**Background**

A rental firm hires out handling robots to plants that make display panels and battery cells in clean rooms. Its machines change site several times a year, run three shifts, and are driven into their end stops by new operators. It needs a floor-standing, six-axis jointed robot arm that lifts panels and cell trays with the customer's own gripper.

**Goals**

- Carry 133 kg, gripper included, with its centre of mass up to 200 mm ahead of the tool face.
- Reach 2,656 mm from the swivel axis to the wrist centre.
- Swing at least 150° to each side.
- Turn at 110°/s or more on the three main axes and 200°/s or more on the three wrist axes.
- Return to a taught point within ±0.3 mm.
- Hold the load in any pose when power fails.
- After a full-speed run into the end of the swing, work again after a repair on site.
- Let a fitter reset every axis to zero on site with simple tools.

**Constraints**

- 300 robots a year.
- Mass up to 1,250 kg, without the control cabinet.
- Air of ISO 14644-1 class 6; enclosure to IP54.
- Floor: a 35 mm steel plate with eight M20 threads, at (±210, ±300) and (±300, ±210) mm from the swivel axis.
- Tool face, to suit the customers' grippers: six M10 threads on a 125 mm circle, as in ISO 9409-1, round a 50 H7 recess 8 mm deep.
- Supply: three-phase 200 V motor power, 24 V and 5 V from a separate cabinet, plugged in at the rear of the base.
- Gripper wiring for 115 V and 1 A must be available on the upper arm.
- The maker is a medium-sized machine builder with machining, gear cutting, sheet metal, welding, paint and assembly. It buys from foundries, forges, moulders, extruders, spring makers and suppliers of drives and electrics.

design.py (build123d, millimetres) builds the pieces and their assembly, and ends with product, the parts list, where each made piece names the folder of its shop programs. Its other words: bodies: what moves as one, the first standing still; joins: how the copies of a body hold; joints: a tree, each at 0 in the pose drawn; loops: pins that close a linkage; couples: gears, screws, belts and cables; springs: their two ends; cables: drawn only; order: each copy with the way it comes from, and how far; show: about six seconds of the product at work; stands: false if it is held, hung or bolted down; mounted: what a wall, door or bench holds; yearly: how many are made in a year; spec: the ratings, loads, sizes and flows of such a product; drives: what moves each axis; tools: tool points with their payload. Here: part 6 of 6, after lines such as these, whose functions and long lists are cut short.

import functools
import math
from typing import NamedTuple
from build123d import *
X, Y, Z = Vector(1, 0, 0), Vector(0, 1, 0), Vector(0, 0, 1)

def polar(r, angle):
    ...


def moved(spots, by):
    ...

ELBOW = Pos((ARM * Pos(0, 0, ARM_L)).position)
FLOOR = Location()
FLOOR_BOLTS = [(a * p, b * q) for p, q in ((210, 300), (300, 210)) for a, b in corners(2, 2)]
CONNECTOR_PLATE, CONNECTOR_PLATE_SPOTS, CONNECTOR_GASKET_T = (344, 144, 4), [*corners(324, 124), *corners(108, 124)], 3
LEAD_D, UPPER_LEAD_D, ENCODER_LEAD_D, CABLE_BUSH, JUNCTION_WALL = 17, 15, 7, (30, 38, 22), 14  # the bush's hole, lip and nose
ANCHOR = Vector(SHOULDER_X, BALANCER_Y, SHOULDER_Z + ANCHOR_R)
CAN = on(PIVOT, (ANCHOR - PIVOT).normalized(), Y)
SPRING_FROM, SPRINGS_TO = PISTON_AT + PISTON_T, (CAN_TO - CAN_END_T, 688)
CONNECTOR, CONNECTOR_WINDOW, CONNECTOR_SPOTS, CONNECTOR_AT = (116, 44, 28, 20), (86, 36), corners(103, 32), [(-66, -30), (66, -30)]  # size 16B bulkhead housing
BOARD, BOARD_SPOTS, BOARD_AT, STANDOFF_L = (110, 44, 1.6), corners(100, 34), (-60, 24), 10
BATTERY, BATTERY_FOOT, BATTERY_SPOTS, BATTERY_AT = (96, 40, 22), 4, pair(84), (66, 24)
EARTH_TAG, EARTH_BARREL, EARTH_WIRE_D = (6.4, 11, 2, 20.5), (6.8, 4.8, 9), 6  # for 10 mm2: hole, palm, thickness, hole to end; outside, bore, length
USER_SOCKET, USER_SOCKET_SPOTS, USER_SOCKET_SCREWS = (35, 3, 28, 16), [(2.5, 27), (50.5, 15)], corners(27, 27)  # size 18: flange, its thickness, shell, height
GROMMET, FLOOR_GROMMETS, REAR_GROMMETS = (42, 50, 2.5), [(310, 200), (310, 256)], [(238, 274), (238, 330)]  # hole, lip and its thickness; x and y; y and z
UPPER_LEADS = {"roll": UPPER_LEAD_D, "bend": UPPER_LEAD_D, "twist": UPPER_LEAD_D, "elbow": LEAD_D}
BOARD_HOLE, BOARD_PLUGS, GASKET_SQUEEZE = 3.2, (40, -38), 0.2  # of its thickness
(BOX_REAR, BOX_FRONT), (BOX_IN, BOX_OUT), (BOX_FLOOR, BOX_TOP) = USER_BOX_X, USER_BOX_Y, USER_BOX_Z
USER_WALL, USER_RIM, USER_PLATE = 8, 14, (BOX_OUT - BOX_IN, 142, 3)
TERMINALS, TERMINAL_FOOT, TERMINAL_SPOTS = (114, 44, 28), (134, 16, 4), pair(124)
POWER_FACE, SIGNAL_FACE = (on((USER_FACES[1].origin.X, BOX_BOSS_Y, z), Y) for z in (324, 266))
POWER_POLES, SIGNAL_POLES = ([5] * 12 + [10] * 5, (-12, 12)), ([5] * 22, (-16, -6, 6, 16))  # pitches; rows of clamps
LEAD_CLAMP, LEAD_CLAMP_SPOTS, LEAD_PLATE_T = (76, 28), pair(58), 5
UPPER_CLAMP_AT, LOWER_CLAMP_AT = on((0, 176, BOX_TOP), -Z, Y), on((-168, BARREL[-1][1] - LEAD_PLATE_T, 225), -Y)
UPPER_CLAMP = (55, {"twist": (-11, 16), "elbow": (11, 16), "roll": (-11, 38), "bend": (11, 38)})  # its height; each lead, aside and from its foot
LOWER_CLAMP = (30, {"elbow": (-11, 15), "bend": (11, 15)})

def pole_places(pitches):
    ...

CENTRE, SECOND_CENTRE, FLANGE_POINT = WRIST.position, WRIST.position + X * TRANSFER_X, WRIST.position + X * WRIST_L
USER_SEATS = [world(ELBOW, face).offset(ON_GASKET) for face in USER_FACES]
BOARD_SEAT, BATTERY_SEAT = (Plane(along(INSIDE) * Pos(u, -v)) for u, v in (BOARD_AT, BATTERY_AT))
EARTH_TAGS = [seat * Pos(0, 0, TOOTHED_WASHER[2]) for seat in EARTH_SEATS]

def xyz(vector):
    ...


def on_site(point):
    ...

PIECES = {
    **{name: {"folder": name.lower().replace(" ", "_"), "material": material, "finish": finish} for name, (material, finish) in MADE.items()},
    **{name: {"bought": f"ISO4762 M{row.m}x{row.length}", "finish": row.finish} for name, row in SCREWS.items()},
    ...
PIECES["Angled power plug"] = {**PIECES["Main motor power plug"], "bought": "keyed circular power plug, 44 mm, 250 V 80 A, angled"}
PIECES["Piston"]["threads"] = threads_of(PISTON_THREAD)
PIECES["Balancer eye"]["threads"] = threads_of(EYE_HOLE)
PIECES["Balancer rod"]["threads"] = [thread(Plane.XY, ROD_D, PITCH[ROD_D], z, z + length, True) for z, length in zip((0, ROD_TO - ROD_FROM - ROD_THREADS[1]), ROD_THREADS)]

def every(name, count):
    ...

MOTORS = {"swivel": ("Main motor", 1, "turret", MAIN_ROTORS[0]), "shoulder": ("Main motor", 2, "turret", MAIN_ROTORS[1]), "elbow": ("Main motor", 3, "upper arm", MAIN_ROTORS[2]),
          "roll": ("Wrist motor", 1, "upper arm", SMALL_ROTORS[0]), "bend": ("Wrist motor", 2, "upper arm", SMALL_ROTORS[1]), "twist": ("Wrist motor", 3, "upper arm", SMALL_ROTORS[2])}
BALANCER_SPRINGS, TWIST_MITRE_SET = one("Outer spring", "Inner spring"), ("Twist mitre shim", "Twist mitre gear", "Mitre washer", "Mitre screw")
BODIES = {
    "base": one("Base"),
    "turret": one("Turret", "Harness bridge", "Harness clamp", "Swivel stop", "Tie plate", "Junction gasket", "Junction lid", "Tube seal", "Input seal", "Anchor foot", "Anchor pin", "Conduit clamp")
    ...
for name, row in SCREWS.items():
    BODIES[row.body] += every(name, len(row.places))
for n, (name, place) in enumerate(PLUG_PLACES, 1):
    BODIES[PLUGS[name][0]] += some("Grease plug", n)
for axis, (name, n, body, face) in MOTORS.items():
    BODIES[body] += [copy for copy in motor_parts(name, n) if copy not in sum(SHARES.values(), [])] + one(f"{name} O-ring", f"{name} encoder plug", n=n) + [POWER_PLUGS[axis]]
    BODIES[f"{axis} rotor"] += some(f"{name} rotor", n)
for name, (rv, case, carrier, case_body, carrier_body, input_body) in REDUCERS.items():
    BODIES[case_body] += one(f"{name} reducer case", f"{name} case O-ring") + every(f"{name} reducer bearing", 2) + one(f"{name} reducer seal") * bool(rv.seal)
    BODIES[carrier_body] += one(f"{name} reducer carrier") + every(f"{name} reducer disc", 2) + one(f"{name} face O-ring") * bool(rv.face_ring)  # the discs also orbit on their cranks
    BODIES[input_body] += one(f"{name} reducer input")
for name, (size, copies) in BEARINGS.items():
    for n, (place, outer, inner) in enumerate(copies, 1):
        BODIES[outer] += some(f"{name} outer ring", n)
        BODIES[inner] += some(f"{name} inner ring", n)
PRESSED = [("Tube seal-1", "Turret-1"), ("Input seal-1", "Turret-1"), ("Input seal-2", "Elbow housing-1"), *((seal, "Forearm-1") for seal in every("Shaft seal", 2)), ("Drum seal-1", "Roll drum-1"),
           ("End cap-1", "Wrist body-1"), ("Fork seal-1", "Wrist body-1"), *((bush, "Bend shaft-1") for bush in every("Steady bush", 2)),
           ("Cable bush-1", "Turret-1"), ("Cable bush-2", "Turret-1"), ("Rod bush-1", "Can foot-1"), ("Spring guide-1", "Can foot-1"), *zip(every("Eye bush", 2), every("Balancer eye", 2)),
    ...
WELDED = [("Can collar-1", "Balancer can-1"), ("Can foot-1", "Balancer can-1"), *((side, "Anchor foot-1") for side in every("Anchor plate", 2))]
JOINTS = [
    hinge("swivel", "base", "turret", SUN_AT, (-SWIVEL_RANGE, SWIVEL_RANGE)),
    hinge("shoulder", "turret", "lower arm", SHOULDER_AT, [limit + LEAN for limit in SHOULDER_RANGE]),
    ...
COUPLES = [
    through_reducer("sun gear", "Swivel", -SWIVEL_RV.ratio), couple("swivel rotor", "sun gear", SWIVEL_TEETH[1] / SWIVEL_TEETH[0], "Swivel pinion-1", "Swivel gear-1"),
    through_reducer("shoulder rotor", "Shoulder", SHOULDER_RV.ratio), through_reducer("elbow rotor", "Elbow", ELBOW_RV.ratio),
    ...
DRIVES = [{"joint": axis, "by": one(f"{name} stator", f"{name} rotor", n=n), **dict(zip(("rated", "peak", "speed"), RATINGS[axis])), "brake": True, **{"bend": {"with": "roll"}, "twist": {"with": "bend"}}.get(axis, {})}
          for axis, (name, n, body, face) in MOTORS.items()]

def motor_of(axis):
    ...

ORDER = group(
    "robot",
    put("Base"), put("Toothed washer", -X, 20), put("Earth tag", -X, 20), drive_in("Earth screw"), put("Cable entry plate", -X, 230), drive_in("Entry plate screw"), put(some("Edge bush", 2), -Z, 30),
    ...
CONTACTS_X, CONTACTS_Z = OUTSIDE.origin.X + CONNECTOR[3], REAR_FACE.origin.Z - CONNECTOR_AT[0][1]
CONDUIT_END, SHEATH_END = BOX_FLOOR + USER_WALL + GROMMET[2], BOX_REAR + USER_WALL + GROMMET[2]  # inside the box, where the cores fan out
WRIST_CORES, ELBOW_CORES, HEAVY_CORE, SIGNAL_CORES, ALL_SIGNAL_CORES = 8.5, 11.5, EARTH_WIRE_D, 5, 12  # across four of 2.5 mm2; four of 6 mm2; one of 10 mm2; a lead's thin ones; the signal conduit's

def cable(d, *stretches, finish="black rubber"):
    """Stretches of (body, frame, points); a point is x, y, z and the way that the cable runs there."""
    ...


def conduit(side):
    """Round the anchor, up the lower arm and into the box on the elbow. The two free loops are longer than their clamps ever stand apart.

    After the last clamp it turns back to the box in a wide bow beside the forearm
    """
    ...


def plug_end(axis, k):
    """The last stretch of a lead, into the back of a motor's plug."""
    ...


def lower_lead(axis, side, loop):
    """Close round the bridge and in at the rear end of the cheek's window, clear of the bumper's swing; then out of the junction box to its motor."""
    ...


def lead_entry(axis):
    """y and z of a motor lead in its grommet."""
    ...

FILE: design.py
def upper_lead(axis, between, loop=()):
    """From the box through the upper clamp, round behind the wrist motors and, for two of them, down through the lower clamp."""
    def clamped(face, clamp):
        return "upper arm", ELBOW * face.location, [(u, end * LEAD_CLAMP[1] / 2, z, -Y) for name, (u, z) in clamp[1].items() if name == axis for end in (1, -1)]

    entry = [(x, *lead_entry(axis), -X) for x in (SHEATH_END, BOX_REAR - GROMMET[2])]
    return cable(UPPER_LEADS[axis], ("upper arm", ELBOW, entry), clamped(UPPER_CLAMP_AT, UPPER_CLAMP), ("upper arm", ELBOW, between), clamped(LOWER_CLAMP_AT, LOWER_CLAMP), ("upper arm", ELBOW, loop), plug_end(axis, 0))


def pole(face, n, row):
    """Into a terminal block, at a pole and a row of clamps."""
    pitches, rows = POWER_POLES if face is POWER_FACE else SIGNAL_POLES
    return "upper arm", ELBOW * face.location, [(pole_places(pitches)[n], rows[row], TERMINALS[2], -Z)]


def cores(d, points, end, finish="grey rubber"):
    return cable(d, ("upper arm", ELBOW, points), end, finish=finish)


def lead_cores(axis, power_way, power_pole, signal_way, signal_pole):
    """A motor lead's four power cores go to the power block, and its thin ones to the signal block."""
    (y, z), (d, under) = lead_entry(axis), (ELBOW_CORES, 5.5) if axis == "elbow" else (WRIST_CORES, 4.5)
    return [cores(d, [(SHEATH_END, y, z + 3, X), power_way], pole(POWER_FACE, power_pole, 1)), cores(SIGNAL_CORES, [(SHEATH_END, y, z - under, X), signal_way], pole(SIGNAL_FACE, *signal_pole))]


def conduit_cores(d, lay, between, n, finish="grey rubber"):
    """From the power conduit, in which they lie at this radius and angle."""
    return cores(d, [(*moved([polar(*lay)], FLOOR_GROMMETS[0])[0], CONDUIT_END, Z), *between], pole(POWER_FACE, n, 0), finish)


def encoder_lead(axis, start, *loop):
    """It branches from the power plug, where the hybrid lead ends."""
    return cable(ENCODER_LEAD_D, (MOTORS[axis][2], motor_of(axis)[1].location, [start, *loop]), plug_end(axis, 1))


def earth_wire(tag, *stretches):
    return cable(EARTH_WIRE_D, (stretches[0][0], tag, [(EARTH_TAG[3], 0, EARTH_BARREL[0] / 2, X)]), *stretches, finish="green plastic")


# Rails, all but the encoder back-up from the cabinet through the two base connectors:
#   motor power, three-phase 200 V, one servo amplifier an axis. Swivel and shoulder: 36 A rated and 80 A peak, 6 mm2 for 90 C, each in a lead of its own (47 A allowed).
#     Elbow: its amplifier allows 22 A, which is the reducer's rated torque, and 55 A peak. Wrist: 11 A and 32 A each. In the conduit, which four circuits share, they have 10 mm2 (33 A allowed) and 2.5 mm2 (14 A).
#     From the box on, the elbow has the same 17 mm lead of 6 mm2 as swivel and shoulder, and each wrist motor a 15 mm lead of 2.5 mm2.
#   brakes, 24 V, one output an axis, 1.3 A to each main motor and 0.8 A to each wrist motor; they close when it drops
#   encoders, 5 V and 0.2 A each, with a screened serial pair to their amplifier
#   encoder back-up, 3.6 V and 0.1 mA each, from the battery pack through the battery board
#   user wiring, 115 V and 1 A, to the two sockets on the elbow
# Breaker and fuses of these rails are in the cabinet; the battery pack has its own fuse.
# Earth, 10 mm2: from the base connector to a screw in the base, and on through the terminal block to a screw in the box on the elbow. Each has a toothed washer and holds nothing else.
# Toothed washers bond the box's two plates to it; each motor's lead earths its frame.
# Swivel and shoulder motor: one hybrid lead each (power, brake, encoder, back-up, earth), up the tube and through the junction box.
# Elbow and wrist motors: power and earth in one conduit, brakes, encoders and user wiring in the other, to the box on the elbow; then one hybrid lead each.
#   Power terminal block, 17 poles: 9 wrist phases and 3 wrist earths (2.5 mm2); 3 elbow phases, and 2 bridged earths for conduit, elbow motor and box (10 mm2).
#   Signal terminal block, 44 poles: 8 for brakes, 16 for encoders, 8 for their back-up, 4 screens, 8 user wires.
# Emergency stop, gate and enabling switch act in the cabinet, on two channels: they open the motor power contactors and drop the brake rail.
CABLES = [
    conduit(1), conduit(-1),
    earth_wire(EARTH_TAGS[0], ("base", FLOOR, [(-310, 84, 132, (-1, -0.3, 0)), (CONTACTS_X, 54, CONTACTS_Z + 11, -X)])),
    earth_wire(EARTH_TAGS[1], ("upper arm", ELBOW, [(384, 190, 292, (0.1, 1, -0.05)), (346, 230, 296, (-1, -0.05, 0.25))]), pole(POWER_FACE, 16, 1)),
    lower_lead("swivel", 1, [(22, -238, 422, (0, -1, -0.75)), (-6, -312, 400, (-1, -0.5, 0)), (-54, -328, 470, Z)]),
    lower_lead("shoulder", -1, [(42, -232, 400, (0, -1, -0.4)), (130, -284, 388, X), (250, -268, 392, (1, 0.3, 0.2))]),
    upper_lead("elbow", [(-136, 74, 334, (-0.95, -1, -0.2))], [(-176, -11, 146, (0.05, -0.25, -1))]),
    upper_lead("roll", [(-122, 124, 323, (-0.8, -1, -0.2)), (-125, 47, 309, (0.7, -1, -0.2))]),
    upper_lead("bend", [(-150, 108, 326, (-0.1, -1, -0.3))], [(-156, -23, 166, (0.05, -1, -0.8)), (-144, -121, 164, (0.35, -1, 0.35))]),
    upper_lead("twist", [(-103, 44, 331, (-0.3, -1, -0.15)), (-116, -97, 307, (0.95, -1, -0.15))]),
    *lead_cores("twist", (220, 212, 320, (0.55, -1, -0.55)), 2, (217, 198, 275, (-0.1, -1, -0.35)), (0, 1)),
    *lead_cores("roll", (215, 227, 284, (1, -0.2, 0.5)), 6, (230, 195, 260, (0.1, -1, -0.05)), (3, 2)),
    *lead_cores("bend", (214, 243, 281, (1, -0.25, 0.25)), 10, (225, 234, 267, (1, -0.6, -0.15)), (9, 2)),
    *lead_cores("elbow", (246, 239, 314, (1, -0.45, -0.35)), 13, (239, 242, 294, (0.85, -0.65, -1)), (6, 1)),
    conduit_cores(WRIST_CORES, (9, 110), [(290, 231, 298, (-0.7, 0.3, 1)), (252, 225, 329, (-1, -0.65, 0.4))], 2),
    conduit_cores(WRIST_CORES, (9, 170), [(296, 216, 287, (-0.25, 0.5, 1)), (270, 221, 326, (-1, -0.5, 0.7))], 6),
    conduit_cores(WRIST_CORES, (9, 230), [(309, 208, 281, (-0.1, 0.6, 1)), (280, 213, 326, (-1, -0.7, 0.75))], 10),
    conduit_cores(HEAVY_CORE, (10, 55), [(312, 222, 287, (-0.2, 0.25, 1)), (288, 211, 331, (-0.7, -1, 0.45))], 12),
    conduit_cores(HEAVY_CORE, (10, 15), [(317, 218, 291, (-0.45, 0.05, 1)), (309, 216, 308, (-0.6, -0.2, 1))], 13),
    conduit_cores(HEAVY_CORE, (10, -25), [(318, 210, 287, (0.15, 0.1, 1)), (305, 204, 328, (-0.7, -1, 0.9))], 14),
    conduit_cores(HEAVY_CORE, (10, -65), [(324, 202, 276, (1, 0.75, 0.7)), (330, 214, 318, (-0.6, -0.2, 1))], 15, "green plastic"),
    cores(ALL_SIGNAL_CORES, [(*FLOOR_GROMMETS[1], CONDUIT_END, Z), (301, 245, 265, (-0.65, -0.8, 1))], pole(SIGNAL_FACE, 12, 0)),
    *(encoder_lead(axis, (160, 0, -150, -Z), (136, 0, -196, (-1, 0, -0.4))) for axis in list(MOTORS)[:2]),
    encoder_lead("elbow", (170, -18, -134, (0, -1, -0.2)), (162, -47, -165, (-0.4, -0.05, -1)), (138, -24, -194, (-0.85, 1, -0.35))),
    *(encoder_lead(axis, (47, 13, -212, (0, 1, -0.6)), (37, 73, -293, (-1, -0.15, -0.95)), (4, 41, -304, (-0.3, -1, 0.35))) for axis in list(MOTORS)[3:]),
    *(cable(SIGNAL_CORES, ("upper arm", USER_SEATS[0].location, [(u, v, USER_PLATE[2] - USER_SOCKET[3], -Z)]), ("upper arm", ELBOW, [way]), pole(SIGNAL_FACE, 21, row), finish="grey rubber")
      for (u, v), way, row in zip(USER_SOCKET_SPOTS, [(351, 214, 293, (-0.7, -0.55, -1)), (339, 229, 279, (-0.5, -1, -0.65))], (1, 2))),
    *(cable(1.5, ("base", BATTERY_SEAT.location, [(-BATTERY[0] / 2 + 13, v, 14, -X)]), ("base", BOARD_SEAT.location, [(56, v, 28, -X), (BOARD_PLUGS[0], v, STANDOFF_L + BOARD[2] + 6, -Z)]), finish=colour)
      for v, colour in ((1.25, "red plastic"), (-1.25, "black plastic"))),
    cable(4, ("base", BOARD_SEAT.location, [(BOARD_PLUGS[1], 0, STANDOFF_L + BOARD[2] + 6, Z), (BOARD_PLUGS[1] + 6, 24, 42, Y), (-24, 50, CONNECTOR[3] - CONNECTOR_PLATE[2], -Z)]), finish="grey rubber"),
]

product = {
    "name": "Six-axis clean-room handling robot, 133 kg",
    "yearly": 300,
    "pieces": PIECES,
    "bodies": BODIES,
    "joins": [[a, b, "press"] for a, b in PRESSED] + [[a, b, "weld"] for a, b in WELDED],
    "joints": JOINTS,
    "loops": [{"between": ["balancer rod", "turret"], "at": on_site(ANCHOR), "axis": xyz(Y)}],
    "couples": COUPLES,
    "springs": [{"copy": copy, "from": ["balancer rod", on_site(CAN.offset(SPRING_FROM).origin)], "to": ["balancer can", on_site(CAN.offset(end).origin)]} for copy, end in zip(BALANCER_SPRINGS, SPRINGS_TO)],
    "drives": DRIVES,
    "tools": [{"on": "Tool flange-1", "at": on_site(FLANGE_POINT), "payload_kg": 133}],
    "cables": CABLES,
    "order": ORDER,
    "show": [{"move": {"swivel": -50, "shoulder": 70, "elbow": 35, "bend": -55}, "seconds": 1.4},
             {"move": {"shoulder": 35, "elbow": 45, "bend": -80, "twist": 90}, "seconds": 1.0},
             {"move": {"swivel": 115, "roll": 180, "bend": 60, "twist": -180}, "seconds": 2.0},
             {"move": {"swivel": 0, "shoulder": 0, "elbow": 0, "roll": 0, "bend": 0, "twist": 0}, "seconds": 1.6}],
    "stands": False,
    "mounted": ["Base-1", *every("Floor bolt", len(FLOOR_BOLTS))],
    # IP54: gear cases and motors have shaft seals; the connectors' room and the box on the elbow have gaskets and sealed entries. Only sheathed leads run through the open castings.
    "spec": {"grams": 1120000, "volts": 200, "ip": 54, "mates": [["Tool flange-1", "PCD 125"]]},
}
